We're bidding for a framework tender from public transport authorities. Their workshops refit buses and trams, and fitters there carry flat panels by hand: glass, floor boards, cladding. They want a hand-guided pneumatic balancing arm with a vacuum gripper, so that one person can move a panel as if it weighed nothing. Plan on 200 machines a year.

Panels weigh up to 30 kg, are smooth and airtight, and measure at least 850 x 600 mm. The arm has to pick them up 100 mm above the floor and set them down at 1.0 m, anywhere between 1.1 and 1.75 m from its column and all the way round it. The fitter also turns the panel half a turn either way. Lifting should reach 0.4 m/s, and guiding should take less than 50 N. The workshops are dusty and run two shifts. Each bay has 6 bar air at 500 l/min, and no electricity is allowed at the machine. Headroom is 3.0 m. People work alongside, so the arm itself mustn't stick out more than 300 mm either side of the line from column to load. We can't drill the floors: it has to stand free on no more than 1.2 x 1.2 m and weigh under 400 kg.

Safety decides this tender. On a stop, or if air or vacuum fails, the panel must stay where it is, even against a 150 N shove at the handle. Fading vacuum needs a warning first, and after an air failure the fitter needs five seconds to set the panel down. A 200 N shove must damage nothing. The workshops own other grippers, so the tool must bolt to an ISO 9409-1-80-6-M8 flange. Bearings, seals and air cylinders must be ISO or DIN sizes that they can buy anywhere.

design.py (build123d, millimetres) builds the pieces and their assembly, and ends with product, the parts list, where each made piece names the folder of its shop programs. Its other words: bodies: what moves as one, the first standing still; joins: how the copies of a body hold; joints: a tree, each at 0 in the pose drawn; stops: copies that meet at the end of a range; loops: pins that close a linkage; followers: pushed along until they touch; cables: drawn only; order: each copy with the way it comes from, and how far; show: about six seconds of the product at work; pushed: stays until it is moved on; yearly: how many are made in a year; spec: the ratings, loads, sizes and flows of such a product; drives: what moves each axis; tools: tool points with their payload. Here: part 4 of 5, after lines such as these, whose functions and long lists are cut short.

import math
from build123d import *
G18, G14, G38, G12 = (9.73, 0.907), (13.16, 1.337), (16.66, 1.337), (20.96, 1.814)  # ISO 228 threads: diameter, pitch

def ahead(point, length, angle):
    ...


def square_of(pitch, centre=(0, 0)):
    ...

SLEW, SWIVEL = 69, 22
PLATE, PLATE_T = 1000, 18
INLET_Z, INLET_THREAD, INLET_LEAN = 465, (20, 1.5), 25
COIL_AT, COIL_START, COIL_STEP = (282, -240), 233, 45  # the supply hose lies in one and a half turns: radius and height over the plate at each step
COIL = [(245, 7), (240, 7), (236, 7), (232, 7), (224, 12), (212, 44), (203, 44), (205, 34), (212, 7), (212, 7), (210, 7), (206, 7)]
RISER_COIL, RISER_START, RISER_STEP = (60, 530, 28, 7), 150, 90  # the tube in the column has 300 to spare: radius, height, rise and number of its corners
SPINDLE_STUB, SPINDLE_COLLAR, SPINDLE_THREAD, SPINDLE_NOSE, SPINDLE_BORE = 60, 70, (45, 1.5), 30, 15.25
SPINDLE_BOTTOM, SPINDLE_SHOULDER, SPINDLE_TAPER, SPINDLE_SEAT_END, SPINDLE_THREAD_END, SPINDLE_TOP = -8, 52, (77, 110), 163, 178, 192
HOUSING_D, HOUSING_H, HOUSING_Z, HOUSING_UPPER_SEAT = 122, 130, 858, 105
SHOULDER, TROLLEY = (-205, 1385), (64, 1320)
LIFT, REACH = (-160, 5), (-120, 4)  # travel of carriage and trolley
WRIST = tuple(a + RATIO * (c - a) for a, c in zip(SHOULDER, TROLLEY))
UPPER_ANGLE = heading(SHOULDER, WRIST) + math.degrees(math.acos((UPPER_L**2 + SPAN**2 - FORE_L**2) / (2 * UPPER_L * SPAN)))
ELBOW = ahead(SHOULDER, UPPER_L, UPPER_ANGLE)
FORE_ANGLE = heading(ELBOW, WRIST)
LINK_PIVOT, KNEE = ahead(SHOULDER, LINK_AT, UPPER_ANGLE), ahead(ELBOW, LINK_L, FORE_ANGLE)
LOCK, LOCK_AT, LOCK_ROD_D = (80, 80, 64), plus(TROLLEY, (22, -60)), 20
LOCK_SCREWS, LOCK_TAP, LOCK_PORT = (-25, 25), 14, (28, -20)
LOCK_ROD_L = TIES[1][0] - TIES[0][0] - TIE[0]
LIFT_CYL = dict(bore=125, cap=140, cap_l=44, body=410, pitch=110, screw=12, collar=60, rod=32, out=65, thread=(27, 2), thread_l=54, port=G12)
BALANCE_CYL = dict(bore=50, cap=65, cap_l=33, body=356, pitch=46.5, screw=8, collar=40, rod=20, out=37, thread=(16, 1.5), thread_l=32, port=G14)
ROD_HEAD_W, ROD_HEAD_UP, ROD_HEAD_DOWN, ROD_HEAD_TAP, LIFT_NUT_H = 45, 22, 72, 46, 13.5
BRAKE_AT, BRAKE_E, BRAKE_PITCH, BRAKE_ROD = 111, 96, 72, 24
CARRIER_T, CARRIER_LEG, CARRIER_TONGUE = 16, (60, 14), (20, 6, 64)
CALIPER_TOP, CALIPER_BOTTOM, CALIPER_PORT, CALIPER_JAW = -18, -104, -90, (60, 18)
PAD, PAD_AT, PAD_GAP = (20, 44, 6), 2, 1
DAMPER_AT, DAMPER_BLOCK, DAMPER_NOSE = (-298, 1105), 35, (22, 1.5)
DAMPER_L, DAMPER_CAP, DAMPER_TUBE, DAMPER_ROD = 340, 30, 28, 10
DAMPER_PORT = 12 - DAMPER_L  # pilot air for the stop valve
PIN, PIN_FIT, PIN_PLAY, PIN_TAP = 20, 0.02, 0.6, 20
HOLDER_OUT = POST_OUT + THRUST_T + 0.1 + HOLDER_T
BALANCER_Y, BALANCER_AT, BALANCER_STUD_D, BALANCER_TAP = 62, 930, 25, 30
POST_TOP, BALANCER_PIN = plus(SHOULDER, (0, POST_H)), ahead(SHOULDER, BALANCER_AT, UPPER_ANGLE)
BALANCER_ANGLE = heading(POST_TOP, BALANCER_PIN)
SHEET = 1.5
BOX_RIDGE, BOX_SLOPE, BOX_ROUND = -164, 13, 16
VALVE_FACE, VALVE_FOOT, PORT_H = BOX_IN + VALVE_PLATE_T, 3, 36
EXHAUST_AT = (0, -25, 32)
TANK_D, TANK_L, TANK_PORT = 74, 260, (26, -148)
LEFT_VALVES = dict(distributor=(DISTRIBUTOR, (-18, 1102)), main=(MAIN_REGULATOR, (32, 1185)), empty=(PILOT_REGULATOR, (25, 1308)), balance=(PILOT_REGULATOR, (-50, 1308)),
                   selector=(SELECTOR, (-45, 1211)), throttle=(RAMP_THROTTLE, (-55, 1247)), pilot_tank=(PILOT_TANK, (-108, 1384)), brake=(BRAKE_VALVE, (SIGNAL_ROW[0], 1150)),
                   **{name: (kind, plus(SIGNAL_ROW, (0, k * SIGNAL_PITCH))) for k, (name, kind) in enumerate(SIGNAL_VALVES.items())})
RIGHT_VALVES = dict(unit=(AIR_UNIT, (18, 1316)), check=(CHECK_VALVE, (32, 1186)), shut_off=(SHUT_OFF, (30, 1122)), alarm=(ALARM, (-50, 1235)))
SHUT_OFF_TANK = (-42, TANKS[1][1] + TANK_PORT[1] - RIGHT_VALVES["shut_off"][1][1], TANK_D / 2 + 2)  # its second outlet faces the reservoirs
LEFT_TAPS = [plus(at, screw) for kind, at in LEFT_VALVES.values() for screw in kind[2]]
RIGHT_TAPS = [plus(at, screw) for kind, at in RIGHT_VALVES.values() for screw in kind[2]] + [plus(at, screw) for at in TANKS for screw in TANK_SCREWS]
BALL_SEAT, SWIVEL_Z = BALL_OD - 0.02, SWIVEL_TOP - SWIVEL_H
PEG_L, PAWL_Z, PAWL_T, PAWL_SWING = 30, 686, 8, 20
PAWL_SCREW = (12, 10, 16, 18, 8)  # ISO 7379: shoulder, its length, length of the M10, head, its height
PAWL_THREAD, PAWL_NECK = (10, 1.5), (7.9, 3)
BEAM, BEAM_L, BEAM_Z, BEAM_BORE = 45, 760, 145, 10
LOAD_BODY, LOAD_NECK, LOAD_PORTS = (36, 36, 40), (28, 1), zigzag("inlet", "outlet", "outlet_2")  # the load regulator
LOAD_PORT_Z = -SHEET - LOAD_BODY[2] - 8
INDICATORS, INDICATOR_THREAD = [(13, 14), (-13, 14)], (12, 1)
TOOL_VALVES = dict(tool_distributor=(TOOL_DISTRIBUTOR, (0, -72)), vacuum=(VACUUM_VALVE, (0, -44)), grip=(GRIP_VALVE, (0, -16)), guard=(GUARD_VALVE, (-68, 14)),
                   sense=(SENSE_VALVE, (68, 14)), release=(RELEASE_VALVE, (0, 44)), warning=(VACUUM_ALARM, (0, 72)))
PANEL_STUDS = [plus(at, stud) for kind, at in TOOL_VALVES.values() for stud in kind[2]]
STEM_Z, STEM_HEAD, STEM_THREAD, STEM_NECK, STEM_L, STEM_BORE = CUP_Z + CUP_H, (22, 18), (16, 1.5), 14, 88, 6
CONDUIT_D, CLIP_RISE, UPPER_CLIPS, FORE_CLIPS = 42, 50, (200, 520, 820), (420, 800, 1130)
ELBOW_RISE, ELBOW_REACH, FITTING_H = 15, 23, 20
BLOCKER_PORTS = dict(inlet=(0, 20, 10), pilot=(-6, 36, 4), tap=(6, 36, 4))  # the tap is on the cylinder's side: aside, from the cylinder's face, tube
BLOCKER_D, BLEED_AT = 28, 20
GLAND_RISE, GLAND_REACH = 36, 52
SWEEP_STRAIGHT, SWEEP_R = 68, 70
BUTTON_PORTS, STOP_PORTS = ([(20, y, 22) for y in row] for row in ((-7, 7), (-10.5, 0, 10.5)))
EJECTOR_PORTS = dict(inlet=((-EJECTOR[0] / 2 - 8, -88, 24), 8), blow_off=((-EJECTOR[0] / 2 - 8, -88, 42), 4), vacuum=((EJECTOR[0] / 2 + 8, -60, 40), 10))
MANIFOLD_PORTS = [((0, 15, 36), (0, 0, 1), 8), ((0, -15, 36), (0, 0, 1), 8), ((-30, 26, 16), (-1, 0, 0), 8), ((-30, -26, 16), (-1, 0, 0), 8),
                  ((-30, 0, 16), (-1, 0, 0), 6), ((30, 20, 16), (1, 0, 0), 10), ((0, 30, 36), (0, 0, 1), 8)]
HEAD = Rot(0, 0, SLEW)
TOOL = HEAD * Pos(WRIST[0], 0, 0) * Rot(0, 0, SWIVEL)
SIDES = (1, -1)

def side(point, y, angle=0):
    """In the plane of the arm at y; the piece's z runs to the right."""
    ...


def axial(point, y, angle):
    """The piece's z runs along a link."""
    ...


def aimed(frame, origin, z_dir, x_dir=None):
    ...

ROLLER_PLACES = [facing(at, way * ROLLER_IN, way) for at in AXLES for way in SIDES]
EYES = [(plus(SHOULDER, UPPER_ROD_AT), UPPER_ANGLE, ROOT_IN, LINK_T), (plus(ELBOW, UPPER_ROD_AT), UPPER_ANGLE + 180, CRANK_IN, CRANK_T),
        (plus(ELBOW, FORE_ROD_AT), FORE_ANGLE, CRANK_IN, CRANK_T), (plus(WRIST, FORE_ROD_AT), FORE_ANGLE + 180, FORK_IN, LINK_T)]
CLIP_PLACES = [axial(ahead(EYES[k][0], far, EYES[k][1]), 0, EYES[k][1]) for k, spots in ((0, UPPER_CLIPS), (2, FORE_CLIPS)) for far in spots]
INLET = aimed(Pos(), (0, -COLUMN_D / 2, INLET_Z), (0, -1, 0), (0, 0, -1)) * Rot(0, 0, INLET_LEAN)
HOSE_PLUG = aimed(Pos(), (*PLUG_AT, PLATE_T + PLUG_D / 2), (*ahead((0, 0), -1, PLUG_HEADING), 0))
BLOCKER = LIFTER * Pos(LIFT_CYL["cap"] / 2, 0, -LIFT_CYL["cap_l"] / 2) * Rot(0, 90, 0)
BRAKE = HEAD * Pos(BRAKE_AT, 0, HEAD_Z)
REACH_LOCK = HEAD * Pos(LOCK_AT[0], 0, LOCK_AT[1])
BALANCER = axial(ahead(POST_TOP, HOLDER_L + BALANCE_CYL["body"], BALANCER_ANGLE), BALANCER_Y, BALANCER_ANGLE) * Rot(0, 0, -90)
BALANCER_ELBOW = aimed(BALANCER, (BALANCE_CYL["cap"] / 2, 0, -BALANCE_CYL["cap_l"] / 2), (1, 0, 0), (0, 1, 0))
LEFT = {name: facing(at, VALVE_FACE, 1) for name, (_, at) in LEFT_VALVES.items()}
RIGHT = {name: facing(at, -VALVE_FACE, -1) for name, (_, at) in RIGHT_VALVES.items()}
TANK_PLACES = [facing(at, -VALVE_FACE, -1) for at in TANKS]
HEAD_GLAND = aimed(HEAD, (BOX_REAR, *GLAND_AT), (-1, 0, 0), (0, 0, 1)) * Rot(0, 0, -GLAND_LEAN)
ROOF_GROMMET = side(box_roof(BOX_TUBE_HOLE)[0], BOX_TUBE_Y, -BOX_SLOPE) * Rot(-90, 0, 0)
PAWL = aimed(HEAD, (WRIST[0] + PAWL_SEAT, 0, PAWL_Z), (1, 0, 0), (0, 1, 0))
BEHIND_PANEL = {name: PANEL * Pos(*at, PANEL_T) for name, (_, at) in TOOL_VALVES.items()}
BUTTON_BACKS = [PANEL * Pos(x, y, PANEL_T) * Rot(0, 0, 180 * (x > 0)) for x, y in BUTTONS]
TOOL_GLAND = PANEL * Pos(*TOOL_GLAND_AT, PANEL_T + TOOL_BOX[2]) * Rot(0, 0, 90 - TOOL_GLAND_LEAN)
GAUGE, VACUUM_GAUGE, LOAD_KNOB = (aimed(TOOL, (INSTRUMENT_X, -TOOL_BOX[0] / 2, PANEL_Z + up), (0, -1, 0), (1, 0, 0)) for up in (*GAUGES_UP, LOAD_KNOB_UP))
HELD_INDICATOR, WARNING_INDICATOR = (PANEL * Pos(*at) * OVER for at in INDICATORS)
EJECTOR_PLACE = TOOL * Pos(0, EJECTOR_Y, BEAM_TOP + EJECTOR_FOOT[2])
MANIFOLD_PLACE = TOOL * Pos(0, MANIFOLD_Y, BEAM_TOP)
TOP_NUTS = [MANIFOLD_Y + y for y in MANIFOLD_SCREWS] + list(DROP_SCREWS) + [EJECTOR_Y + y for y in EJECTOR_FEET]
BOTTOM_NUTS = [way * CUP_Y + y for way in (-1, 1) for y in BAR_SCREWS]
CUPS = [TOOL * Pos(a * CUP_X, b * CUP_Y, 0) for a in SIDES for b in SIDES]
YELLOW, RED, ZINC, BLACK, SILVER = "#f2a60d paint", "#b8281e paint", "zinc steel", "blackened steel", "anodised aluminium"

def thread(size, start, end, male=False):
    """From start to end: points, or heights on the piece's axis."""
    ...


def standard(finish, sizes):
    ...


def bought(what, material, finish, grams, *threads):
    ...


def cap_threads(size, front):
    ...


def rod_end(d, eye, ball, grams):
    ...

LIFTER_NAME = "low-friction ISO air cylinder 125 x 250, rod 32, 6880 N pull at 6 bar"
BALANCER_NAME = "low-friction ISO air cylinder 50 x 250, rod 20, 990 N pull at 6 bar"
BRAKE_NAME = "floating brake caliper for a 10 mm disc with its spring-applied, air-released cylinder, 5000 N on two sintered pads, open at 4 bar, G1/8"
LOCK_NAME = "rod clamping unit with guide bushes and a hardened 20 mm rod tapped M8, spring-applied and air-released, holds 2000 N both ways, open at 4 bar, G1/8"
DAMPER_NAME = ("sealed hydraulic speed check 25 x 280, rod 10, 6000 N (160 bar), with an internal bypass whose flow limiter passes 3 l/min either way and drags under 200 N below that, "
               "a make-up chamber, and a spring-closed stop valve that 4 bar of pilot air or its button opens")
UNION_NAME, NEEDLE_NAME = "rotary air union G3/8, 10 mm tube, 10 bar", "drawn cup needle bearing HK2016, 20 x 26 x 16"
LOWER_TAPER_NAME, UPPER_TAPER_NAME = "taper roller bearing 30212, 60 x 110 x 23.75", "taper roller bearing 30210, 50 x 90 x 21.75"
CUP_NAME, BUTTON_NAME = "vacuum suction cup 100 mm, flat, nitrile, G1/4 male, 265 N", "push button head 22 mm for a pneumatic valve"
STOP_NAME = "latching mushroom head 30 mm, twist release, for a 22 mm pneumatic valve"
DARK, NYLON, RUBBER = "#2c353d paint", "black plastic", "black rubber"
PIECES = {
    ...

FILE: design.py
    **standard(ZINC, {
        "Foot washer": "ISO7089 M20", "Damper lock nut": "ISO4035 M10x1.25", "Shroud bolt": "ISO4762 M8x20", "Shroud screw": "ISO4762 M6x16", "Valve screw with thread lock": "ISO7380 M5x8",
        "Cover screw": "ISO7380 M5x8", "Rod lock nut": "ISO4035 M12x1.25", "Balancer lock nut": "ISO4035 M16x1.5", "Swivel washer": "ISO7089 M20",
        "Swivel nut with thread lock": "ISO4032 M20x1.5", "Panel bolt": "ISO4017 M8x60", "Panel nut": "ISO4032 M8", "Tool box screw": "ISO7380 M5x8", "Logic nut": "ISO4032 M5",
        "Stem nut": "ISO4032 M16x1.5", "Shroud washer": "ISO7089 M8"}),
    **standard("ground steel", {"Roller inner ring": "BEARING 6204", "Roller outer ring": "BEARING 6204", "Swivel inner ring": "BEARING 6205", "Swivel outer ring": "BEARING 6205"}),
    "Lower bearing cup": bought(LOWER_TAPER_NAME, "bearing steel 100Cr6", "ground steel", 290),
    "Lower bearing cone": bought(LOWER_TAPER_NAME, "bearing steel 100Cr6", "ground steel", 590),
    "Slew bearing cup": bought(UPPER_TAPER_NAME, "bearing steel 100Cr6", "ground steel", 178),
    "Slew bearing cone": bought(UPPER_TAPER_NAME, "bearing steel 100Cr6", "ground steel", 362),
    "Slew seal": bought("rotary shaft seal 70 x 110 x 10, type A, nbr", "rubber", RUBBER, 95),
    "Cap seal": bought("rotary shaft seal 30 x 47 x 7, type A, nbr", "rubber", RUBBER, 15.8),
    "Grease nipple": bought("grease nipple M6, DIN 71412 A, straight", "steel", ZINC, 3.1, thread((6, 1), -5.5, 0, True)),
    "Slew lock nut": bought("self-locking bearing nut M45 x 1.5, 65 x 10", "steel", BLACK, 120, thread(SPINDLE_THREAD, 0, 10)),
    "Needle bearing cup": bought(NEEDLE_NAME, "case-hardened sheet steel", "bright steel", 10.45),
    "Needle bearing needles": bought(NEEDLE_NAME, "bearing steel 100Cr6 needles in a steel cage", "bright steel", 8.55),
    "Thrust washer": bought("PTFE-faced bronze thrust washer 20 x 35 x 1.5", "bronze", "bronze", 8),
    "Flanged bush": bought("flanged composite bush 20 x 23 x 7, flange 30", "PTFE-lined bronze", "bronze", 9),
    "End washer": bought("washer DIN 440 M8, 9 x 28 x 3", "steel", BLACK, 13),
    "Stop buffer": bought("polyurethane buffer 30 x 11 on a bonded steel bush, for M6", "rubber", RUBBER, 13),
    "Reach buffer": bought("solid polyurethane buffer 50 x 11, 92 Shore A, on a bonded steel bush, for M6", "rubber", RUBBER, 32),
    "Tool dowel": bought("hardened dowel pin 8 m6 x 30, steel, ISO 8734", "hardened steel", "ground steel", 12),
    "Pawl screw with thread lock": bought("shoulder screw 12 x 10, M10, ISO 7379, 12.9", "alloy steel 12.9", BLACK, 31, thread(PAWL_THREAD, -PAWL_NECK[1], -PAWL_SCREW[2], True)),
    "Valve plate spacer": bought("round spacer M6 x 10, bore 6.4, outside 12", "aluminium", "aluminium", 2),
    "Lift rod nut": bought("piston rod nut M27 x 2, 41 across flats", "steel", ZINC, 92, thread(LIFT_CYL["thread"], 0, LIFT_NUT_H)),
    "Gland nut": bought("hex lock nut M40x1.5, 46 across flats, 5 high", "brass", "nickel", 24, thread((40, 1.5), 0, 5)),
    "Regulator nut": bought("hex panel nut M28x1, 32 across flats, 4 high", "brass", "nickel", 9, thread(LOAD_NECK, 0, 4)),
    "Weld stud": bought("weld stud M5 x 12", "steel", "copper", 2, thread((5, 0.8), 1, 12, True)),
    "Slot nut": bought("slot nut M8 for slot 10", "steel", ZINC, 17, thread((8, 1.25), -1, -10)),
    **rod_end(10, "Damper eye", "Damper ball", (55, 17)),
    **rod_end(12, "Levelling eye", "Levelling ball", (81, 26)),
    **rod_end(16, "Balancer eye", "Balancer ball", (160, 55)),
    "Lift cylinder front cap": bought(LIFTER_NAME, "aluminium", DARK, 1900, *cap_threads(LIFT_CYL, True)),
    "Lift cylinder barrel": bought(LIFTER_NAME, "aluminium", SILVER, 2830),
    "Lift cylinder rear cap": bought(LIFTER_NAME, "aluminium", DARK, 1700, *cap_threads(LIFT_CYL, False)),
    "Lift cylinder rod": bought(LIFTER_NAME, "chromed steel C45", "chrome", 3800, thread(LIFT_CYL["thread"], 0, LIFT_CYL["thread_l"], True)),
    "Balancer front cap": bought(BALANCER_NAME, "aluminium", "#6f767a paint", 300, *cap_threads(BALANCE_CYL, True)),
    "Balancer barrel": bought(BALANCER_NAME, "aluminium", SILVER, 750),
    "Balancer rear cap": bought(BALANCER_NAME, "aluminium", DARK, 280, *cap_threads(BALANCE_CYL, False)),
    "Balancer rod": bought(BALANCER_NAME, "chromed steel C45", "chrome", 1030, thread(BALANCE_CYL["thread"], 0, BALANCE_CYL["thread_l"], True)),
    "Caliper carrier": bought(BRAKE_NAME, "aluminium", SILVER, 920, *[thread((10, 1.5), (*at, 0), (*at, -CARRIER_T)) for at in square_of(BRAKE_PITCH)]),
    "Caliper body": bought(BRAKE_NAME, "aluminium, with a steel jaw and springs", SILVER, 2500, thread(G18, (BRAKE_E / 2, 0, CALIPER_PORT), (BRAKE_E / 2 - 9, 0, CALIPER_PORT))),
    "Caliper piston": bought(BRAKE_NAME, "stainless steel", "stainless steel", 240),
    "Brake pad": bought(BRAKE_NAME, "sintered bronze", "bronze", 32),
    "Reach lock": bought(LOCK_NAME, "aluminium, with steel jaws and springs", SILVER, 1200, thread(G18, (*LOCK_PORT, -LOCK[2] / 2), (*LOCK_PORT, 9 - LOCK[2] / 2)),
                         *[thread((8, 1.25), (x, way * LOCK[1] / 2, 0), (x, way * (LOCK[1] / 2 - LOCK_TAP), 0)) for x in LOCK_SCREWS for way in SIDES]),
    "Lock rod": bought(LOCK_NAME, "hardened, chromed steel C45", "chrome", 525, thread((8, 1.25), 0, PIN_TAP), thread((8, 1.25), LOCK_ROD_L, LOCK_ROD_L - PIN_TAP)),
    "Damper cylinder": bought(DAMPER_NAME, "stainless steel 304", "stainless steel", 750, thread(DAMPER_NOSE, 0, 22, True),
                              thread(G18, (0, DAMPER_CAP / 2, DAMPER_PORT), (0, DAMPER_CAP / 2 - 9, DAMPER_PORT))),
    "Damper rod": bought(DAMPER_NAME, "stainless steel", "chrome", 250, thread((10, 1.25), 0, 22, True)),
    "Union sealing ring": bought("copper sealing ring 17 x 21 x 1.5 for G3/8", "copper", "copper", 1.6),
    "Rotary union stem": bought(UNION_NAME, "steel", "nickel", 90, thread(G38, 0, -11, True)),
    "Rotary union body": bought(UNION_NAME, "aluminium", SILVER, 130),
    "Air inlet": bought("bulkhead push-in elbow M20 x 1.5, 12 mm hose to 10 mm tube, 10 bar", "brass and PBT", NYLON, 70, thread(INLET_THREAD, 0, -10, True)),
    "Hose plug": bought("quick-coupling plug, nominal size 7.2, for 12 mm hose", "brass", "nickel", 55),
    "Riser fitting": bought("straight push-in connector G3/8 for 10 mm tube", "brass", "nickel", 28, thread(G38, 0, -7, True)),
    "Stem fitting": bought("push-in fitting G1/8, 8 mm tube, for vacuum", "brass", "nickel", 14, thread(G18, 0, -7, True)),
    "Post fitting": bought("push-in fitting G1/8, 8 mm tube, for vacuum", "brass", "nickel", 14, thread(G18, 0, -7, True)),
    "Lock fitting": bought("push-in fitting G1/8, 6 mm tube", "brass", "nickel", 11, thread(G18, 0, -7, True)),
    "Small elbow": bought("push-in angle fitting G1/8 for 8 mm tube", "brass and PBT", NYLON, 12, thread(G18, 0, -7, True)),
    "Balancer elbow": bought("push-in angle fitting G1/4 for 8 mm tube", "brass and PBT", NYLON, 21, thread(G14, 0, -7, True)),
    "Lift silencer": bought("sintered silencer G1/2", "bronze", "bronze", 45, thread(G12, 0, -8, True)),
    "Balancer silencer": bought("sintered silencer G1/4", "bronze", "bronze", 15, thread(G14, 0, -8, True)),
    "Blocking valve": bought("air-piloted blocking valve G1/2, 10 mm tube, shut without pilot air, with two taps on the cylinder side", "aluminium", SILVER, 150,
                             thread(G12, 0, -11, True), thread(G18, (0, -BLOCKER_D / 2, BLEED_AT), (0, 9 - BLOCKER_D / 2, BLEED_AT))),
    "Bleed valve": bought("push-button valve G1/8 that vents residual pressure", "brass", "nickel", 25, thread(G18, 0, -7, True)),
    "Air distributor": bought("air distributor block, 6 push-in ports", "aluminium", SILVER, 220),
    "Main regulator": bought("air-piloted precision relieving regulator, 0.1 to 7 bar, 10 mm ports, exhaust G1/4", "aluminium", "#c9ccc8 paint", 420,
                             thread(G14, EXHAUST_AT, (EXHAUST_AT[0], EXHAUST_AT[1] + 12, EXHAUST_AT[2]))),
    "Pilot regulator": bought("precision pressure regulator with locking knob, 0.1 to 8 bar, 8 mm ports", "aluminium", "#c9ccc8 paint", 150),
    "Load regulator": bought("precision relieving pressure regulator for a panel, with a locking knob whose stops are sealed at 1.4 and 3.4 bar, 4 mm ports", "aluminium", NYLON, 150,
                             thread(LOAD_NECK, -SHEET, 10 - SHEET, True)),
    "Exhaust throttle": bought("exhaust throttle with silencer G1/4, set to 250 l/min", "bronze", "bronze", 25, thread(G14, 0, -8, True)),
    "Selector valve": bought("3/2 memory valve with a detent and two air pilots, for pressure at any port, with push-in fittings", "aluminium", SILVER, 120),
    "Guard valve": bought("3/2 memory valve with a detent and two air pilots, for pressure at any port, 4 mm ports", "aluminium", SILVER, 100),
    "Unload valve": bought("air-piloted 3/2 valve, normally open, spring return, 4 mm ports", "aluminium", SILVER, 100),
    "Latch valve": bought("air-piloted 3/2 valve for pressure at any port, spring return, 4 mm ports", "aluminium", SILVER, 100),
    "Release valve": bought("air-piloted 3/2 valve for pressure at any port, spring return, 4 mm ports, with end feet", "aluminium", SILVER, 100),
    "Shuttle valve": bought("shuttle valve (OR), 4 mm ports", "aluminium", SILVER, 90),
    "Match valve": bought("differential-pressure 3/2 diaphragm valve, open while its signal is no more than 0.15 bar under its reference, 4 mm ports", "aluminium", SILVER, 120),
    "Ramp throttle": bought("precision needle valve with lock nut, 4 mm ports, set to 4.5 l/min at 3.2 bar", "aluminium", SILVER, 70),
    "Pilot reservoir": bought("air volume chamber 60 ml, 10 bar, with foot and two push-in ports", "aluminium", SILVER, 90),
    "Sense valve": bought("air-piloted 3/2 valve, normally shut, spring return, 4 mm ports", "aluminium", SILVER, 100),
    "Interlock valve": bought("pressure-sensing 3/2 valve, adjustable, normally open, set to shut over 0.7 bar, 4 mm ports", "aluminium", SILVER, 120),
    "Brake valve": bought("pressure-sensing 3/2 valve, adjustable, normally shut, set to open over 4.5 bar, G1/8 with a four-way branch fitting", "aluminium", SILVER, 170),
    "Air preparation unit": bought("filter-regulator 40 micron with automatic drain and mist separator, 10 mm ports", "aluminium and polycarbonate", "#c9ccc8 paint", 450),
    "Drain outlet": bought("bulkhead push-in elbow 45 degrees, G1/4, for 4 mm tube", "brass and PBT", NYLON, 25, thread(G14, 0, -7, True)),
    "Check valve": bought("check valve G1/4, with a 10 to 4 mm branch fitting at each end", "aluminium", SILVER, 160),
    "Shut-off valve": bought("lockable 3/2 shut-off and dump valve G1/4, with a long knob, silencer and push-in fittings", "aluminium", "#a01420 paint", 340),
    "Air alarm": bought("pressure-sensing 3/2 valve with a whistle, normally open, set to shut over 5.5 bar, 4 mm ports", "aluminium", SILVER, 90),
    "Air reservoir": bought("air reservoir 1 litre, 16 bar, with foot and two 10 mm ports", "stainless steel 304", "stainless steel", 850),
    "Drain plug": bought("push-in blanking plug 10 mm", "PBT", NYLON, 2),
    "Button bezel": bought(BUTTON_NAME, "zinc", "chrome", 35, thread((22, 1), 0, -18, True)),
    "Start button": bought(BUTTON_NAME, "PA6", NYLON, 4),
    "Release button": bought(BUTTON_NAME, "PA6", "#a01420 plastic", 4),
    "Grip button": bought(BUTTON_NAME, "PA6", "#15603a plastic", 4),
    "Button valve": bought("3/2 panel valve, normally shut, 4 mm ports, M22 x 1", "PBT", NYLON, 45, thread((22, 1), 0, 14)),
    "Stop bezel": bought(STOP_NAME, "zinc", "chrome", 35, thread((22, 1), 0, -18, True)),
    "Stop button": bought(STOP_NAME, "PA6", "#80101c plastic", 12),
    "Stop valve": bought("3/2 panel valve, normally open, 4 mm ports with a twin outlet, M22 x 1", "PBT", NYLON, 45, thread((22, 1), 0, 14)),
    "Tool distributor": bought("air distributor block, 7 push-in ports", "aluminium", SILVER, 110),
    "Grip valve": bought("3/2 memory valve with a detent and two air pilots, G1/8 with push-in fittings", "aluminium", SILVER, 120),
    "Vacuum valve": bought("vacuum-operated 3/2 valve, normally shut, opens at -60 kPa and shuts at -40 kPa, with push-in fittings", "aluminium", SILVER, 120),
    "Vacuum alarm": bought("vacuum-operated 3/2 valve with a whistle, normally open, set to shut beyond -55 kPa, 4 mm ports", "aluminium", SILVER, 110),
    "Pressure gauge": bought("panel pressure gauge 40 mm, 0 to 6 bar, 4 mm tube", "steel", "chrome", 70, thread((40, 1.5), 0, -18, True)),
    "Vacuum gauge": bought("panel vacuum gauge 40 mm, 0 to -100 kPa, 4 mm tube", "steel", "chrome", 70, thread((40, 1.5), 0, -18, True)),
    "Load indicator": bought("pneumatic indicator M12, shows red under pressure, 4 mm tube", "polycarbonate", "clear", 4, thread(INDICATOR_THREAD, 0, -18, True)),
    "Warning indicator": bought("pneumatic indicator M12, shows orange under pressure, 4 mm tube", "polycarbonate", "clear", 4, thread(INDICATOR_THREAD, 0, -18, True)),
    "Vacuum ejector": bought("multi-stage vacuum ejector, -83 kPa, with filter, check valve, air-saving valve that restarts it at -70 kPa, throttled blow-off port and silencer",
                             "aluminium", "#14406e paint", 1300),
    "Vacuum manifold": bought("vacuum distributor block, 7 push-in ports", "aluminium", RED, 310),
    "Cup spigot": bought(CUP_NAME, "brass", "nickel", 26, thread(G14, 0, 9.5, True)),
    "Suction cup": bought(CUP_NAME, "nitrile rubber", RUBBER, 53),
    "Conduit bend": bought("conduit bend 90 degrees, AD42.5, M40 x 1.5", "PA6", NYLON, 75, thread((40, 1.5), 0, -10, True)),
    "Conduit elbow": bought("conduit elbow 90 degrees, AD42.5, M40 x 1.5", "PA6", NYLON, 80, thread((40, 1.5), 0, -10, True)),
    "Conduit clip": bought("twin clip for a 25 mm rod and 42 mm conduit", "PA6", NYLON, 12),
    "Large grommet": bought("rubber grommet for a 50 mm hole in 5 mm", "rubber", RUBBER, 7),
    "Small grommet": bought("rubber grommet for a 14 mm hole in 1.5 mm", "rubber", RUBBER, 1),
    "Upper arm plug": bought("tube plug 50 x 50", "LDPE", NYLON, 10),
    "Lower arm plug": bought("tube plug 50 x 30", "LDPE", NYLON, 7),
    "Forearm plug": bought("tube plug 50 x 40", "LDPE", NYLON, 8),
    "Beam cap": bought("end cap for profile 45 x 45", "PA6", NYLON, 9),
}
PIECES["Spindle"]["threads"] = [thread(SPINDLE_THREAD, SPINDLE_THREAD_END, SPINDLE_SEAT_END + 3, True)]


# What moves as one

def copies(*entries):
    """A name stands for its first copy, (name, k) for one copy and (name, first, last) for a run."""
    runs = [(entry, 1) if isinstance(entry, str) else entry for entry in entries]
    return [f"{run[0]}-{k}" for run in runs for k in range(run[1], run[-1] + 1)]


def spot(frame, point=(0, 0, 0)):
    return [round(value, 3) for value in (frame * Pos(*point)).position]


def toward(frame, vector=(0, 0, 1)):
    return [round(value, 6) for value in (frame * Pos(*vector)).position - frame.position]


def pin_ends(k):
    return ("End washer", 2 * k - 1, 2 * k), ("Pin screw with thread lock", 2 * k - 1, 2 * k)


def eye_bolted(k):
    return ("Levelling ball", k), ("Eye nut with thread lock", k)


def rod_parts(k):
    return *[(name, 2 * k - 1, 2 * k) for name in ("Rod stud", "Rod lock nut", "Levelling eye")], ("Conduit clip", 3 * k - 2, 3 * k)


LIFT_BODY = ("Lift cylinder front cap", "Lift cylinder barrel", "Lift cylinder rear cap")
BALANCER_BODY = ("Balancer front cap", "Balancer barrel", "Balancer rear cap")
LEFT_VALVE_COPIES = ("Air distributor", "Main regulator", ("Pilot regulator", 1, 2), "Selector valve", "Unload valve", "Ramp throttle", "Pilot reservoir", "Interlock valve",
                     "Match valve", "Shuttle valve", "Latch valve", "Brake valve")
RIGHT_VALVE_COPIES = ("Air preparation unit", "Check valve", "Shut-off valve", "Air alarm", ("Air reservoir", 1, 2))
TOOL_VALVE_COPIES = ("Tool distributor", "Grip valve", "Vacuum valve", "Guard valve", "Sense valve", "Release valve", "Vacuum alarm")
BUTTON_CAPS = ["Start button", "Release button", "Grip button"]
WELD_STUDS, LOGIC_NUTS = ((name, 1, len(PANEL_STUDS)) for name in ("Weld stud", "Logic nut"))
ROLLERS = [f"{axle} roller {hand}" for axle in ("shoulder", "guide", "trolley") for hand in ("left", "right")]

BODIES = {
    "base": copies("Floor plate", "Column", "Spindle"),
    "head": copies(
        "Slew housing", "Lower bearing cup", "Slew bearing cup", "Slew seal", "Grease nipple", "Head plate", ("Housing screw", 1, 8), "Bearing cap", "Cap seal", "Rotary union body",
        "Caliper carrier", ("Brake screw", 1, 4), *LIFT_BODY, ("Lift cylinder screw", 1, 4), "Blocking valve", "Bleed valve", "Lift silencer", ("Cheek", 1, 2),
        ("Cheek foot", 1, 2), ("Cheek dowel", 1, 4), ("Cheek screw", 1, 8), ("Tie bar", 1, 2), ("Tie screw", 1, 4), "Lock rod", ("Lock rod screw with thread lock", 1, 2),
        ("Stop buffer", 1, 4), ("Reach buffer", 1, 4), ("Buffer screw", 1, 8), "Damper block", ("Block screw with thread lock", 1, 2), "Damper cylinder", ("Small elbow", 2),
        "Shroud", ("Shroud washer", 1, 2), ("Shroud bolt", 1, 2), ("Shroud screw", 1, 4), ("Valve plate spacer", 1, 8), "Left valve plate", "Right valve plate",
        ("Valve plate screw", 1, 8), ("Large grommet", 1, 2), *LEFT_VALVE_COPIES, "Exhaust throttle", *RIGHT_VALVE_COPIES, "Drain plug", "Drain outlet",
        ("Valve screw with thread lock", 1, len(LEFT_TAPS + RIGHT_TAPS)), "Left lid", ("Box lug", 3), "Left band", "Right lid", "Right band", ("Cover screw", 1, 10),
        "Small grommet", "Conduit bend", "Gland nut"),
    "caliper": copies("Caliper body", ("Brake pad", 2), "Small elbow"),
    "caliper piston": copies("Caliper piston", "Brake pad"),
    "reach lock": copies("Reach lock", "Lock fitting", ("Lock fork", 1, 2), ("Fork screw with thread lock", 1, 4)),
    "carriage": copies(
        "Lift cylinder rod", "Lift rod nut", "Rod head", ("Carriage plate", 1, 2), ("Carriage axle", 1, 2), ("Guide collar", 1, 4), ("Roller inner ring", 1, 4), *pin_ends(1),
        *pin_ends(2), ("Needle bearing needles", 1, 2), ("Thrust washer", 1, 2), ("Post spacer", 1, 2), "Balancer post", "Holder pin", ("End washer", 15, 16),
        ("Short pin screw with thread lock", 1, 2), "Damper rod", "Damper lock nut", "Damper eye", "Damper ball", ("Damper spacer", 1, 2), "Damper bolt", "Damper nut with thread lock",
        ("Carriage spacer", 1, 2), "Carriage eye bolt", *eye_bolted(1)),
    "trolley": copies(
        ("Link", 1, 2), "Trolley axle", ("Trolley sleeve", 1, 2), ("Trolley collar", 1, 2), ("Roller inner ring", 5, 6), *pin_ends(3), "Link pin", *pin_ends(4),
        ("Needle bearing needles", 3, 6), ("Thrust washer", 3, 6)),
    **{name: copies(("Roller outer ring", k)) for k, name in enumerate(ROLLERS, 1)},
    "upper arm": copies(
        "Upper arm", ("Long boss", 1, 2), ("Needle bearing cup", 1, 4), ("Upper fork", 1, 2), ("Upper arm plug", 1, 2), "Balancer stud", "Balancer ball", "Balancer eye screw with thread lock",
        "Elbow pin", *pin_ends(5), ("Needle bearing needles", 7, 8), ("Thrust washer", 7, 8)),
    "lower arm": copies(
        "Lower arm", ("Long boss", 3), ("Needle bearing cup", 5, 6), ("Lower fork", 1, 2), "Lower arm plug", "Fork pin", *pin_ends(6), ("Needle bearing needles", 9, 10),
        ("Thrust washer", 9, 10)),
    "forearm": copies("Forearm", ("Short boss", 1, 3), ("Needle bearing cup", 7, 12), ("Forearm plug", 1, 2)),
    "crank": copies(("Crank", 1, 2), ("Flanged bush", 1, 2), ("Crank spacer", 1, 4), ("Crank eye bolt", 1, 2), *eye_bolted(2), *eye_bolted(3)),
    "upper rod": copies("Upper levelling rod", *rod_parts(1)),
    "forearm rod": copies("Forearm levelling rod", *rod_parts(2)),
    "balancer": copies("Balancer holder", ("Flanged bush", 3), *BALANCER_BODY, ("Balancer screw", 1, 4), "Balancer elbow", "Balancer silencer"),
    "balancer rod": copies("Balancer rod", "Balancer lock nut", "Balancer eye"),
    "wrist": copies(
        ("Wrist plate", 1, 2), "Wrist flange", "Swivel housing", ("Swivel screw", 1, 4), ("Swivel outer ring", 1, 2), ("Fork pin", 2), *pin_ends(7),
        ("Needle bearing needles", 11, 12), ("Thrust washer", 11, 12), ("Wrist spacer", 1, 2), "Wrist eye bolt", *eye_bolted(4), "Pawl screw with thread lock"),
    "swivel pawl": copies("Stop pawl"),
    "tool": copies(
        "Swivel shaft", ("Swivel inner ring", 1, 2), "Swivel spacer", "Swivel washer", "Swivel nut with thread lock", "Tool dowel", "Post flange", ("Tool screw", 1, 6),
        "Drop post", "Post fitting", "Post foot", ("Post screw", 1, 2), "Handle panel", "Panel arm", ("Panel bolt", 1, 2), ("Post sleeve", 1, 2), ("Panel nut", 1, 2),
        ("Box lug", 1, 2), "Tool box", ("Tool box screw", 1, 4), ("Button bezel", 1, 3), *BUTTON_CAPS, ("Button valve", 1, 3), WELD_STUDS, *TOOL_VALVE_COPIES, LOGIC_NUTS,
        "Stop bezel", "Stop button", "Stop valve", "Pressure gauge", "Vacuum gauge", "Load indicator", "Warning indicator", "Load regulator", "Regulator nut", "Conduit elbow",
        ("Gland nut", 2, 4), ("Small grommet", 2, 4), "Beam", ("Beam cap", 1, 2), ("Slot nut", 1, 10), ("Bar clamp", 1, 2),
        ("Cross bar", 1, 2), ("Bar screw", 1, 4), *[(name, 1, 4) for name in ("Cup holder", "Cup stem", "Stem nut", "Stem fitting", "Cup spigot", "Suction cup")],
        ("Ejector foot", 1, 2), "Vacuum ejector", ("Ejector screw", 1, 2), "Vacuum manifold", ("Manifold screw", 1, 2)),
}


def joined(how, host, *entries):
    return [[copy, *copies(host), how] for copy in copies(*entries)]


# Welds are MIG fillets, stitched on sheet; the cheeks' feet are welded from above only, the post is welded tight, its sleeves are dressed flush,
# and the weld studs are shot on.
BOSS_COPIES = [(name, k) for name in ("Long boss", "Short boss") for k in (1, 2, 3)]
JOINS = [
    *joined("weld", "Column", "Foot", ("Gusset", 1, 4), "Column flange"),
    *joined("weld", "Foot", ("Gusset", 1, 4)),
    *joined("weld", "Spindle flange", "Spindle"),
    *[join for k in (1, 2) for join in joined("weld", ("Cheek", k), ("Cheek foot", k))],
    *joined("weld", "Left valve plate", "Left band"),
    *joined("weld", "Left lid", ("Box lug", 3)),
    *joined("weld", "Right lid", "Right band"),
    *joined("weld", "Upper arm", ("Long boss", 1, 2), ("Upper fork", 1, 2), "Balancer stud"),
    *joined("weld", "Lower arm", ("Long boss", 3), ("Lower fork", 1, 2)),
    *joined("weld", "Forearm", ("Short boss", 1, 3)),
    *joined("weld", "Upper levelling rod", ("Rod stud", 1, 2)),
    *joined("weld", "Forearm levelling rod", ("Rod stud", 3, 4)),
    *joined("weld", "Wrist flange", ("Wrist plate", 1, 2)),
    *joined("weld", "Drop post", "Post flange", "Post foot", ("Post sleeve", 1, 2)),
    *joined("weld", "Handle panel", "Panel arm", ("Box lug", 1, 2), WELD_STUDS),
    *joined("press", "Slew housing", "Lower bearing cup", "Slew bearing cup", "Slew seal"),
    *joined("press", "Spindle", "Lower bearing cone"),
    *joined("press", "Bearing cap", "Cap seal"),
    *joined("press", "Head plate", "Bearing cap", ("Cheek dowel", 1, 4)),
    *[join for k, boss in enumerate(BOSS_COPIES, 1) for join in joined("press", boss, ("Needle bearing cup", 2 * k - 1, 2 * k))],
    *[join for k, host in enumerate([("Crank", 1), ("Crank", 2), "Balancer holder"], 1) for join in joined("press", host, ("Flanged bush", k))],
    *joined("press", "Upper arm", ("Upper arm plug", 1, 2)),
    *joined("press", "Lower arm", "Lower arm plug"),
    *joined("press", "Forearm", ("Forearm plug", 1, 2)),
    *joined("press", "Swivel housing", ("Swivel outer ring", 1, 2)),
    *joined("press", "Swivel shaft", "Tool dowel"),
    *joined("press", "Beam", ("Beam cap", 1, 2)),
    *joined("press", "Air reservoir", "Drain plug"),  # the socket's collet grips it
    *joined("glue", "Caliper piston", "Brake pad"),
    *joined("glue", "Caliper body", ("Brake pad", 2)),
    *joined("clamp", "Upper levelling rod", ("Conduit clip", 1, 3)),  # the clips snap on from the side, but are drawn as closed rings and slid on
    *joined("clamp", "Forearm levelling rod", ("Conduit clip", 4, 6)),
]


# Joints

ABOVE, BELOW = [0, 0, 1], [0, 0, -1]
FRONT, REAR, LEFT_SIDE, RIGHT_SIDE = (toward(HEAD, way) for way in ((1, 0, 0), (-1, 0, 0), (0, 1, 0), (0, -1, 0)))


def slant(angle):
    return toward(axial((0, 0), 0, angle))


def pivot(name, on, moves, point, y=0):
    return {"name": name, "type": "hinge", "on": on, "moves": moves, "at": spot(side(point, y)), "axis": RIGHT_SIDE}


def slide(name, on, moves, place, axis, travel):
    return {"name": name, "type": "slide", "on": on, "moves": moves, "at": spot(place), "axis": axis, **({"range": list(travel)} if travel else {})}


def loop(first, second, point, y=0):
    return {"between": [first, second], "at": spot(side(point, y)), "axis": RIGHT_SIDE}


SWIVEL_RANGE = (-180 - SWIVEL, 180 - SWIVEL)
JOINTS = [
    {"name": "slew", "type": "hinge", "on": "base", "moves": "head", "at": [0, 0, HOUSING_Z], "axis": ABOVE},
    {**slide("caliper float", "head", "caliper", BRAKE, ABOVE, (0, PAD_GAP)), "holds_by": "load"},  # the piston's push on the disc lifts it, and it falls back as the brake opens
    {**slide("slew brake", "caliper", "caliper piston", BRAKE * Pos(PAD_AT, 0, CALIPER_BOTTOM), BELOW, (0, 2 * PAD_GAP)), "after": {"caliper float": PAD_GAP}},
    {**slide("lift", "head", "carriage", side(SHOULDER, 0), ABOVE, LIFT), "after": {"reach.slide": 0}},
    {**slide("reach", "head", "trolley", side(TROLLEY, 0), FRONT, None), "type": "turn-slide", "about": RIGHT_SIDE, "range": {"slide": list(REACH)}, "after": {"lift": 0},
     "holds_by": copies("Reach lock", "Lock rod")},  # with the brakes off the reach floats
    slide("lock slide", "head", "reach lock", REACH_LOCK, FRONT, None),
    pivot("shoulder", "carriage", "upper arm", SHOULDER),
    pivot("elbow", "upper arm", "forearm", ELBOW),
    pivot("wrist", "forearm", "wrist", WRIST),
    {"name": "swivel", "type": "hinge", "on": "wrist", "moves": "tool", "at": spot(TOOL, (0, 0, SWIVEL_Z)), "axis": ABOVE, "range": list(SWIVEL_RANGE)},
    {"name": "swivel stop", "type": "hinge", "on": "wrist", "moves": "swivel pawl", "at": spot(PAWL), "axis": FRONT, "range": [-PAWL_SWING, PAWL_SWING]},
    pivot("lower arm pivot", "trolley", "lower arm", TROLLEY),
    pivot("crank pivot", "upper arm", "crank", ELBOW),
    pivot("upper rod pivot", "carriage", "upper rod", EYES[0][0]),  # the rod ends are balls that here only turn in the arm's plane
    pivot("forearm rod pivot", "crank", "forearm rod", EYES[2][0]),
    pivot("balancer pivot", "carriage", "balancer", POST_TOP, HOLDER_OUT),
    slide("balancer stroke", "balancer", "balancer rod", BALANCER, slant(BALANCER_ANGLE), None),
    *[{"name": name, "type": "hinge", "on": "trolley" if "trolley" in name else "carriage", "moves": name, "at": spot(place), "axis": RIGHT_SIDE}
      for name, place in zip(ROLLERS, ROLLER_PLACES)],
]
LOOPS = [loop("upper arm", "trolley", LINK_PIVOT), loop("lower arm", "forearm", KNEE), loop("upper rod", "crank", EYES[1][0]), loop("forearm rod", "wrist", EYES[3][0]),
         loop("balancer rod", "upper arm", BALANCER_PIN, BALANCER_Y), {**loop("reach lock", "trolley", TROLLEY), "type": "slot", "along": ABOVE}]
STOPS = [{"joint": joint, "at": at, "between": copies(*meeting)} for joint, at, *meeting in (
    ("lift", LIFT[0], ("Guide collar", 3), ("Stop buffer", 1)), ("lift", LIFT[1], ("Guide collar", 1), ("Stop buffer", 2)),
    ("reach.slide", REACH[0], "Trolley collar", ("Reach buffer", 1)), ("reach.slide", REACH[1], "Trolley collar", ("Reach buffer", 2)),
    ("caliper float", 0, "Caliper body", "Caliper carrier"), ("caliper float", PAD_GAP, ("Brake pad", 2), "Brake disc"), ("slew brake", 2 * PAD_GAP, "Brake pad", "Brake disc"))]
STOPS += [{"joint": "swivel", "at": at, "between": copies("Stop pawl", "Swivel housing")} for at in SWIVEL_RANGE]  # pushed there by the tool's dowel
STOPS += [{"joint": "swivel stop", "at": way * PAWL_SWING, "between": copies("Stop pawl", "Swivel housing")} for way in SIDES]


# Order of assembly

def put(way, travel, *entries):
    return {"put": copies(*entries), "from": way, "travel": travel}


def singly(way, travel, *entries):
    return [{"put": [copy], "from": way, "travel": travel} for copy in copies(*entries)]


def first(*entries):
    return {"put": copies(*entries)}


def unit(name, way, travel, *steps):
    """Built aside, then put in as one."""
    return [{"group": name, "steps": list(steps)}, {"put": [f"@{name}"], "from": way, "travel": travel}]


def hooked_in(name, path, *steps):
    """Built aside, then brought in by several moves."""
    return [{"group": name, "steps": list(steps)}, {"put": [f"@{name}"], "path": [toward(HEAD, move) for move in path]}]


def both(travel, name, *lefts):
    """Each of these copies from the left, and the next one from the right."""
    return [put(LEFT_SIDE, travel, *[(name, k) for k in lefts]), put(RIGHT_SIDE, travel, *[(name, k + 1) for k in lefts])]


def needles_into(*bosses):
    return [put(way, 20, ("Needle bearing cup", 2 * k - back), ("Needle bearing needles", 2 * k - back)) for k in bosses for way, back in ((LEFT_SIDE, 1), (RIGHT_SIDE, 0))]


def secure(*pins):
    lefts = [2 * k - 1 for k in pins]
    return both(5, "End washer", *lefts) + both(22, "Pin screw with thread lock", *lefts)


def crank(k, way, inward):
    return unit(f"crank {k}", way, 20, first(("Crank", k)), put(inward, 8, ("Flanged bush", k)))


def levelling_rod(name, k, angle, clips):
    ends = ((2 * k - 1, slant(angle + 180)), (2 * k, slant(angle)))
    return unit(name.lower(), slant(angle + 90), 60, first(name), *[put(way, 25, ("Rod stud", end)) for end, way in ends],
                put(slant(angle + 180), clips[-1], ("Conduit clip", 3 * k - 2, 3 * k)), *[put(way, 35, ("Rod lock nut", end)) for end, way in ends],
                *[put(way, 25, ("Levelling eye", end), ("Levelling ball", end)) for end, way in ends])


def cheek(k, way, inward):
    return unit(f"cheek {k}", way, 60, first(("Cheek", k)), put(way, 10, ("Cheek foot", k)), put(inward, 15, *[(name, 2 * k - 1, 2 * k) for name in ("Stop buffer", "Reach buffer")]),
                put(inward, 25, ("Buffer screw", 4 * k - 3, 4 * k)))


def cover_screws(k):
    return [put(FRONT, 10, ("Cover screw", k, k + 1)), put(BELOW, 10, ("Cover screw", k + 2, k + 3))]


TO_POST, TO_HANDS, BEAM_LEFT, BEAM_RIGHT = (toward(TOOL, way) for way in ((1, 0, 0), (-1, 0, 0), (0, 1, 0), (0, -1, 0)))
ORDER = [
    first("Floor plate"),
    put(ABOVE, 20, ("Foot stud", 1, 4)),
    put(ABOVE, 125, ("Levelling nut", 1, 4)),
    *unit("column", ABOVE, 115, first("Foot"), put(ABOVE, 20, "Column"), put(ABOVE, 20, ("Gusset", 1, 4)), put(ABOVE, 20, "Column flange")),
    put(ABOVE, 95, ("Foot washer", 1, 4)),
    put(ABOVE, 95, ("Foot nut", 1, 4)),
    put(toward(INLET), 25, "Air inlet"),
    # On the bench a sleeve presses the lower cone by its inner ring; a split ring on the flange backs the seal as the housing comes down over it.
    # The unit then hangs 150 over the column while the riser's coil is drawn out and plugged in.
    *unit("slew unit", ABOVE, 40, first("Spindle flange"), put(ABOVE, 40, "Spindle"), put(ABOVE, 160, "Slew seal"), put(ABOVE, 145, "Lower bearing cone"),
          *unit("slew housing", ABOVE, 160, first("Slew housing"), put(BELOW, 45, "Lower bearing cup"), put(ABOVE, 30, "Slew bearing cup")),
          put(ABOVE, 55, "Slew bearing cone"), put(ABOVE, 35, "Slew lock nut"), put(BELOW, 10, "Riser fitting")),
    put(ABOVE, 175, "Brake disc"),
    put(ABOVE, 75, ("Flange bolt", 1, 6)),
    *singly(BELOW, 20, ("Flange nut", 1, 6)),
    put(RIGHT_SIDE, 10, "Grease nipple"),
    put(ABOVE, 35, "Head plate"),
    put(ABOVE, 40, ("Housing screw", 1, 8)),
    *unit("bearing cap", ABOVE, 20, first("Bearing cap"), put(ABOVE, 10, "Cap seal")),
    put(FRONT, 110, "Caliper carrier", "Caliper body", "Caliper piston", ("Brake pad", 1, 2)),
    put(ABOVE, 40, ("Brake screw", 1, 4)),
    put(FRONT, 10, "Small elbow"),
    put(ABOVE, 10, "Union sealing ring"),
    put(ABOVE, 25, "Rotary union stem", "Rotary union body"),
    put(BELOW, 295, *LIFT_BODY, "Lift cylinder rod"),
    put(ABOVE, 40, ("Lift cylinder screw", 1, 4)),
    put(FRONT, 14, "Blocking valve", "Lift silencer"),
    put(RIGHT_SIDE, 10, "Bleed valve"),
    put(ABOVE, 60, "Lift rod nut"),
    *unit("pantograph", ABOVE, 50,  # it hangs from a crane while the piston rod is turned into the rod head
          first("Upper arm"), put(LEFT_SIDE, 60, ("Long boss", 1, 2), "Balancer stud"), *both(10, "Upper fork", 1),
          put(slant(UPPER_ANGLE + 180), 12, ("Upper arm plug", 1)), put(slant(UPPER_ANGLE), 12, ("Upper arm plug", 2)), *needles_into(1, 2),
          *both(5, "Thrust washer", 1, 3), *both(10, "Carriage plate", 1), put(LEFT_SIDE, 140, "Carriage axle"),
          put(BELOW, 60, "Rod head"), put(LEFT_SIDE, 180, ("Carriage axle", 2)),
          *both(10, "Link", 1), put(LEFT_SIDE, 80, "Link pin"), *secure(4),
          *unit("lower arm", BELOW, 60, first("Lower arm"), put(LEFT_SIDE, 60, ("Long boss", 3)), *both(10, "Lower fork", 1), put(slant(UPPER_ANGLE), 12, "Lower arm plug"),
                *needles_into(3)),
          put(BELOW, 60, ("Thrust washer", 5, 6)), put(LEFT_SIDE, 120, "Trolley axle"), *both(65, "Guide collar", 1, 3),
          *both(40, "Trolley sleeve", 1), *both(30, "Trolley collar", 1),
          *unit("forearm", slant(UPPER_ANGLE), 80, first("Forearm"), put(LEFT_SIDE, 50, ("Short boss", 1, 3)), put(slant(FORE_ANGLE + 180), 12, ("Forearm plug", 1)),
                put(slant(FORE_ANGLE), 12, ("Forearm plug", 2)), *needles_into(4, 5, 6)),
          put(slant(UPPER_ANGLE + 90), 45, ("Thrust washer", 7, 10)), put(LEFT_SIDE, 80, "Elbow pin", "Fork pin"),
          *crank(1, LEFT_SIDE, RIGHT_SIDE), *crank(2, RIGHT_SIDE, LEFT_SIDE), *secure(5, 6),
          *unit("wrist", BELOW, 150, first("Wrist flange"), put(ABOVE, 10, ("Wrist plate", 1, 2)),
                *unit("swivel", BELOW, 25, first("Swivel housing"), put(ABOVE, 30, ("Swivel outer ring", 2), ("Swivel inner ring", 2)), put(BELOW, 55, "Swivel spacer"),
                      put(BELOW, 20, ("Swivel outer ring", 1), ("Swivel inner ring", 1)), put(BELOW, 95, "Swivel shaft"), put(ABOVE, 28, "Swivel washer"),
                      put(ABOVE, 25, "Swivel nut with thread lock"), put(BELOW, 32, "Tool dowel"), put(FRONT, 30, "Stop pawl"), put(FRONT, 25, "Pawl screw with thread lock")),
                put(ABOVE, 25, ("Swivel screw", 1, 4))),
          put(REAR, 60, ("Thrust washer", 11, 12)), put(LEFT_SIDE, 70, ("Fork pin", 2)), *secure(7),
          *levelling_rod("Upper levelling rod", 1, UPPER_ANGLE, UPPER_CLIPS), *levelling_rod("Forearm levelling rod", 2, FORE_ANGLE, FORE_CLIPS),
          put(ABOVE, 45, ("Carriage spacer", 1, 2), ("Crank spacer", 1, 4), ("Wrist spacer", 1, 2)),
          put(LEFT_SIDE, 105, "Carriage eye bolt", ("Crank eye bolt", 1, 2), "Wrist eye bolt"), put(RIGHT_SIDE, 25, ("Eye nut with thread lock", 1, 4))),
    *cheek(1, LEFT_SIDE, RIGHT_SIDE),
    *cheek(2, RIGHT_SIDE, LEFT_SIDE),
    *singly(ABOVE, 30, ("Cheek dowel", 1, 4)),
    put(ABOVE, 35, ("Cheek screw", 1, 8)),
    *hooked_in("reach brake", [(0, 0, -45), (300, 0, 0)], first("Reach lock", "Lock rod"), put(BELOW, 10, "Lock fitting"), *both(10, "Lock fork", 1),
               *both(20, "Fork screw with thread lock", 1, 3), put(REAR, 10, ("Tie bar", 1)), put(FRONT, 10, ("Tie bar", 2)),
               put(REAR, 40, ("Lock rod screw with thread lock", 1)), put(FRONT, 40, ("Lock rod screw with thread lock", 2))),
    *both(35, "Tie screw", 1, 3),
    *[put((RIGHT_SIDE, LEFT_SIDE)[k % 2], 45, ("Roller inner ring", k), ("Roller outer ring", k)) for k in range(1, 7)],
    put(LEFT_SIDE, 30, ("Post spacer", 1, 2)),
    put(LEFT_SIDE, 15, "Balancer post"),
    *secure(1, 2, 3),
    *unit("balancer", LEFT_SIDE, 120, first("Balancer holder"), put(RIGHT_SIDE, 8, ("Flanged bush", 3)), put(slant(BALANCER_ANGLE), 10, *BALANCER_BODY, "Balancer rod"),
          put(slant(BALANCER_ANGLE + 180), 25, ("Balancer screw", 1, 4)), put(toward(BALANCER_ELBOW), 10, "Balancer elbow", "Balancer silencer"),
          put(slant(BALANCER_ANGLE), 35, "Balancer lock nut"), put(slant(BALANCER_ANGLE), 30, "Balancer eye", "Balancer ball")),
    put(LEFT_SIDE, 50, "Balancer eye screw with thread lock", "Holder pin"),
    *both(5, "End washer", 15),
    *both(14, "Short pin screw with thread lock", 1),
    *unit("damper", REAR, 60, first("Damper block"), put(BELOW, 260, "Damper cylinder", "Damper rod"), put(ABOVE, 25, "Damper lock nut"),
          put(ABOVE, 20, "Damper eye", "Damper ball"), put(LEFT_SIDE, 10, ("Small elbow", 2))),
    put(REAR, 55, ("Block screw with thread lock", 1, 2)),
    put(REAR, 40, ("Damper spacer", 1, 2)),
    put(LEFT_SIDE, 95, "Damper bolt"),
    put(RIGHT_SIDE, 18, "Damper nut with thread lock"),
    put(REAR, 90, "Shroud"),
    *both(5, "Shroud washer", 1),
    *both(25, "Shroud bolt", 1),
    *both(20, "Shroud screw", 1, 3),
    put(LEFT_SIDE, 5, ("Valve plate spacer", 1, 4)),
    *unit("left box", LEFT_SIDE, 30, first("Left valve plate"), put(LEFT_SIDE, 30, "Left band"), put(LEFT_SIDE, 10, "Large grommet"),
          put(toward(ROOF_GROMMET), 8, "Small grommet"), put(REAR, 12, "Conduit bend"), put(FRONT, 12, "Gland nut"),
          put(LEFT_SIDE, 90, *LEFT_VALVE_COPIES), put(LEFT_SIDE, 90, ("Valve screw with thread lock", 1, len(LEFT_TAPS))), put(BELOW, 10, "Exhaust throttle")),
    put(LEFT_SIDE, 28, ("Valve plate screw", 1, 4)),
    put(RIGHT_SIDE, 5, ("Valve plate spacer", 5, 8)),
    put(RIGHT_SIDE, 30, "Right valve plate"),
    put(RIGHT_SIDE, 28, ("Valve plate screw", 5, 8), ("Large grommet", 2)),
    put(RIGHT_SIDE, 30, *RIGHT_VALVE_COPIES),
    put(REAR, 15, "Drain plug"),
    put(BELOW, 20, "Drain outlet"),
    put(RIGHT_SIDE, 80, ("Valve screw with thread lock", len(LEFT_TAPS) + 1, len(LEFT_TAPS + RIGHT_TAPS))),
    *unit("left lid", LEFT_SIDE, 90, first("Left lid"), put(RIGHT_SIDE, 10, ("Box lug", 3))),
    *cover_screws(1),
    put(slant(90 - BOX_SLOPE), 10, ("Cover screw", 9, 10)),
    *unit("right cover", RIGHT_SIDE, 90, first("Right lid"), put(LEFT_SIDE, 10, "Right band")),
    *cover_screws(5),
    *unit("drop post", BELOW, 15, first("Drop post"), put(TO_POST, 55, ("Post sleeve", 1, 2)), put(ABOVE, 10, "Post flange"), put(BELOW, 10, "Post foot"),
          put(BEAM_RIGHT, 10, "Post fitting")),
    *singly(BELOW, 25, ("Tool screw", 1, 6)),

    *unit("gripper", BELOW, 20, first("Beam"),
          *[put(BEAM_LEFT, BEAM_L / 2 + 15 - y, ("Slot nut", k)) for k, y in enumerate(TOP_NUTS + BOTTOM_NUTS, 1)],
          put(BEAM_LEFT, 15, ("Beam cap", 1)), put(BEAM_RIGHT, 15, ("Beam cap", 2)), put(BELOW, 10, ("Bar clamp", 1, 2)), put(BELOW, 10, ("Cross bar", 1, 2)),
          put(BELOW, 40, ("Bar screw", 1, 4)), put(BELOW, 10, ("Cup holder", 1, 4)),
          *[step for k in range(1, 5) for step in unit(f"cup {k}", BELOW, 105, first(("Cup stem", k)), put(BELOW, 15, ("Cup spigot", k), ("Suction cup", k)))],
          put(ABOVE, 65, ("Stem nut", 1, 4)), put(ABOVE, 10, ("Stem fitting", 1, 4)),
          put(ABOVE, 10, ("Ejector foot", 1, 2), "Vacuum manifold"), put(ABOVE, 10, "Vacuum ejector"), put(ABOVE, 140, ("Ejector screw", 1, 2), ("Manifold screw", 1, 2))),
    put(ABOVE, 25, ("Post screw", 1, 2)),
    *unit("handle", TO_HANDS, 30, first("Handle panel"), put(TO_POST, 10, "Panel arm", ("Box lug", 1, 2), WELD_STUDS), put(TO_POST, 15, *TOOL_VALVE_COPIES),
          put(TO_POST, 12, LOGIC_NUTS), *[put(TO_HANDS, 20, ("Button bezel", k), cap) for k, cap in enumerate(BUTTON_CAPS, 1)],
          put(TO_HANDS, 20, "Stop bezel", "Stop button"), put(TO_POST, 15, "Stop valve", ("Button valve", 1, 3)), put(TO_HANDS, 30, "Load indicator", "Warning indicator"),
          *unit("tool box", TO_POST, 115, first("Tool box"), put(BELOW, 8, ("Small grommet", 2, 4)), put(BEAM_RIGHT, 30, "Pressure gauge", "Vacuum gauge"),
                *singly(BEAM_LEFT, 28, ("Gland nut", 3, 4)), put(BEAM_LEFT, 40, "Load regulator"), put(BEAM_RIGHT, 40, "Regulator nut"),
                put(TO_POST, 12, "Conduit elbow"), put(TO_HANDS, 12, ("Gland nut", 2))),
          put(BEAM_LEFT, 10, ("Tool box screw", 1, 2)), put(BEAM_RIGHT, 10, ("Tool box screw", 3, 4))),
    put(TO_HANDS, 75, ("Panel bolt", 1, 2)),
    put(TO_POST, 20, ("Panel nut", 1, 2)),
    put(ABOVE, 30, "Hose plug"),
]


# Hoses and tubes. A socket is a place at its mouth, with z pointing out; a station is a body, a point and a direction.

BLUE, TIGHTEST, PLUGGED = "#2384c6 plastic", 3.3, 8  # least bend radius, in diameters; how far a tube goes into its socket
LANES, LANE_R = 7, 7.5  # the signal tubes in the conduit


def socket(frame, point, way=(0, 0, 1)):
    return aimed(frame, point, way)


def port(name, which):
    return (LEFT | RIGHT | BEHIND_PANEL)[name] * Pos(*(LEFT_VALVES | RIGHT_VALVES | TOOL_VALVES)[name][0][1][which][:2], PORT_H)


def outward(place, distance):
    return (place * Pos(0, 0, distance)).position


def within(frame, *points):
    return [(frame * Pos(*point)).position for point in points]


def rounded(body, corners, radius):
    """Stations of a run that is straight between its corners and takes each in an arc."""
    legs = [end - start for start, end in zip(corners, corners[1:])]
    room = [leg.length / (1 if k in (0, len(legs) - 1) else 2) for k, leg in enumerate(legs)]
    stations = [(body, corners[0], legs[0].normalized())]
    for k, corner in enumerate(corners[1:-1]):
        setback = min(radius * math.tan(math.radians(legs[k].get_angle(legs[k + 1])) / 2), room[k], room[k + 1])
        stations += [(body, corner + leg.normalized() * way * setback, leg.normalized()) for leg, way in ((legs[k], -1), (legs[k + 1], 1))]
    stations.append((body, corners[-1], legs[-1].normalized()))
    return [station for station, after in zip(stations, stations[1:]) if (after[1] - station[1]).length > 3] + stations[-1:]


def plugged(place, lead):
    return [outward(place, -PLUGGED), outward(place, lead)]


def cable(d, finish, stations):
    return {"d": d, "finish": finish, "through": [[body, [round(value, 2) for value in point], [round(value, 4) for value in way]] for body, point, way in stations]}


def tube(d, start, end, *corners, body="head", frame=HEAD, finish=BLUE, lead=None, radius=None):
    """From socket to socket on one body; lead is how far it runs straight out of each."""
    lead = lead or [TIGHTEST * d] * 2
    return cable(d, finish, rounded(body, plugged(start, lead[0]) + within(frame, *corners) + plugged(end, lead[1])[::-1], radius or TIGHTEST * d))


def station(body, frame, point, way):
    return body, *within(frame, point), Vector(toward(frame, way)).normalized()


def side_by_side(stations, offset, angle):
    """The stations of one tube in a bundle."""
    across, shifted = Vector(ABOVE), []
    for body, point, way in stations:
        across = (across - way * across.dot(way)).normalized()
        shifted.append((body, point + across.rotate(Axis((0, 0, 0), way), angle) * offset, way))
    return shifted


ELBOW_MOUTH = socket(Pos(), (ELBOW_REACH, 0, ELBOW_RISE), (1, 0, 0))
TANK_SOCKETS = [socket(place, (way * TANK_PORT[0], TANK_PORT[1], TANK_D / 2 + 2), (way, 0, 0)) for place, way in zip(TANK_PLACES + TANK_PLACES[1:], (1, -1, 1))]
SHUT_OFF_SOCKET = socket(RIGHT["shut_off"], SHUT_OFF_TANK, (-1, 0, 0))
BLOCKER_SOCKETS = {name: socket(BLOCKER, (-21, aside, height), (-1, 0, 0)) for name, (aside, height, _) in BLOCKER_PORTS.items()}
STOP_SOCKETS = [socket(BUTTON_BACKS[0], at, (1, 0, 0)) for at in STOP_PORTS]
START_SOCKETS, RED_SOCKETS, GREEN_SOCKETS = ([socket(place, at, (1, 0, 0)) for at in BUTTON_PORTS] for place in BUTTON_BACKS[1:])
LOAD_SOCKETS = {name: socket(LOAD_KNOB, (x, y, LOAD_PORT_Z), (0, 0, -1)) for name, (x, y, _) in LOAD_PORTS.items()}
GAUGE_SOCKET, VACUUM_GAUGE_SOCKET, HELD_SOCKET, WARNING_SOCKET = (socket(place, (0, 0, -26), (0, 0, -1)) for place in (GAUGE, VACUUM_GAUGE, HELD_INDICATOR, WARNING_INDICATOR))
EJECTOR_SOCKETS = {name: socket(EJECTOR_PLACE, at, (at[0], 0, 0)) for name, (at, _) in EJECTOR_PORTS.items()}
MANIFOLD_SOCKETS = [socket(MANIFOLD_PLACE, at, way) for at, way, _ in MANIFOLD_PORTS]
CUP_SOCKETS = [place * Pos(0, 0, STEM_Z + STEM_L + FITTING_H) for place in CUPS]

SUPPLY_HOSE = plugged(socket(INLET, (42, 0, 20), (1, 0, 0)), 60) + within(Pos(), (30, -190, 130), *[
    (*ahead(COIL_AT, radius / math.cos(math.radians(COIL_STEP / 2)), COIL_START + k * COIL_STEP), PLATE_T + rise) for k, (radius, rise) in enumerate(COIL)]) + plugged(HOSE_PLUG, 50)[::-1]
RISER_TUBE = [(*ahead((0, 0), RISER_COIL[0], RISER_START + k * RISER_STEP), RISER_COIL[1] + k * RISER_COIL[2]) for k in range(RISER_COIL[3])]

CONDUIT = [
    station("head", HEAD_GLAND, (SWEEP_R, 0, SWEEP_STRAIGHT + SWEEP_R), (1, 0, 0)),
    station("head", HEAD, (-368, 8, 1372), (0.25, -0.15, 1)),
    *[station("upper rod", place, (0, CLIP_RISE, 0), (0, 0, 1)) for place in CLIP_PLACES[:3]],
    station("crank", HEAD, (985, 25, 1960), (1, 0, -0.2)),
    *[station("forearm rod", place, (0, CLIP_RISE, 0), (0, 0, 1)) for place in CLIP_PLACES[3:]],
    station("wrist", HEAD, (1972, 84, 885), (0, 0.5, -1)),
    station("tool", TOOL, (0, 136, 650), (-0.55, 0, -1)),
    station("tool", TOOL_GLAND, (GLAND_REACH, 0, GLAND_RISE), (-1, 0, 0)),
]
BUNDLE = [station("head", HEAD_GLAND, (0, 0, z), (0, 0, 1)) for z in (-10, SWEEP_STRAIGHT)] + CONDUIT + [
    station("tool", TOOL_GLAND, at, way) for at, way in (((26, 0, GLAND_RISE), (-1, 0, 0)), ((0, 0, GLAND_RISE - 26), (0, 0, -1)), ((0, 0, -10), (0, 0, -1)))]
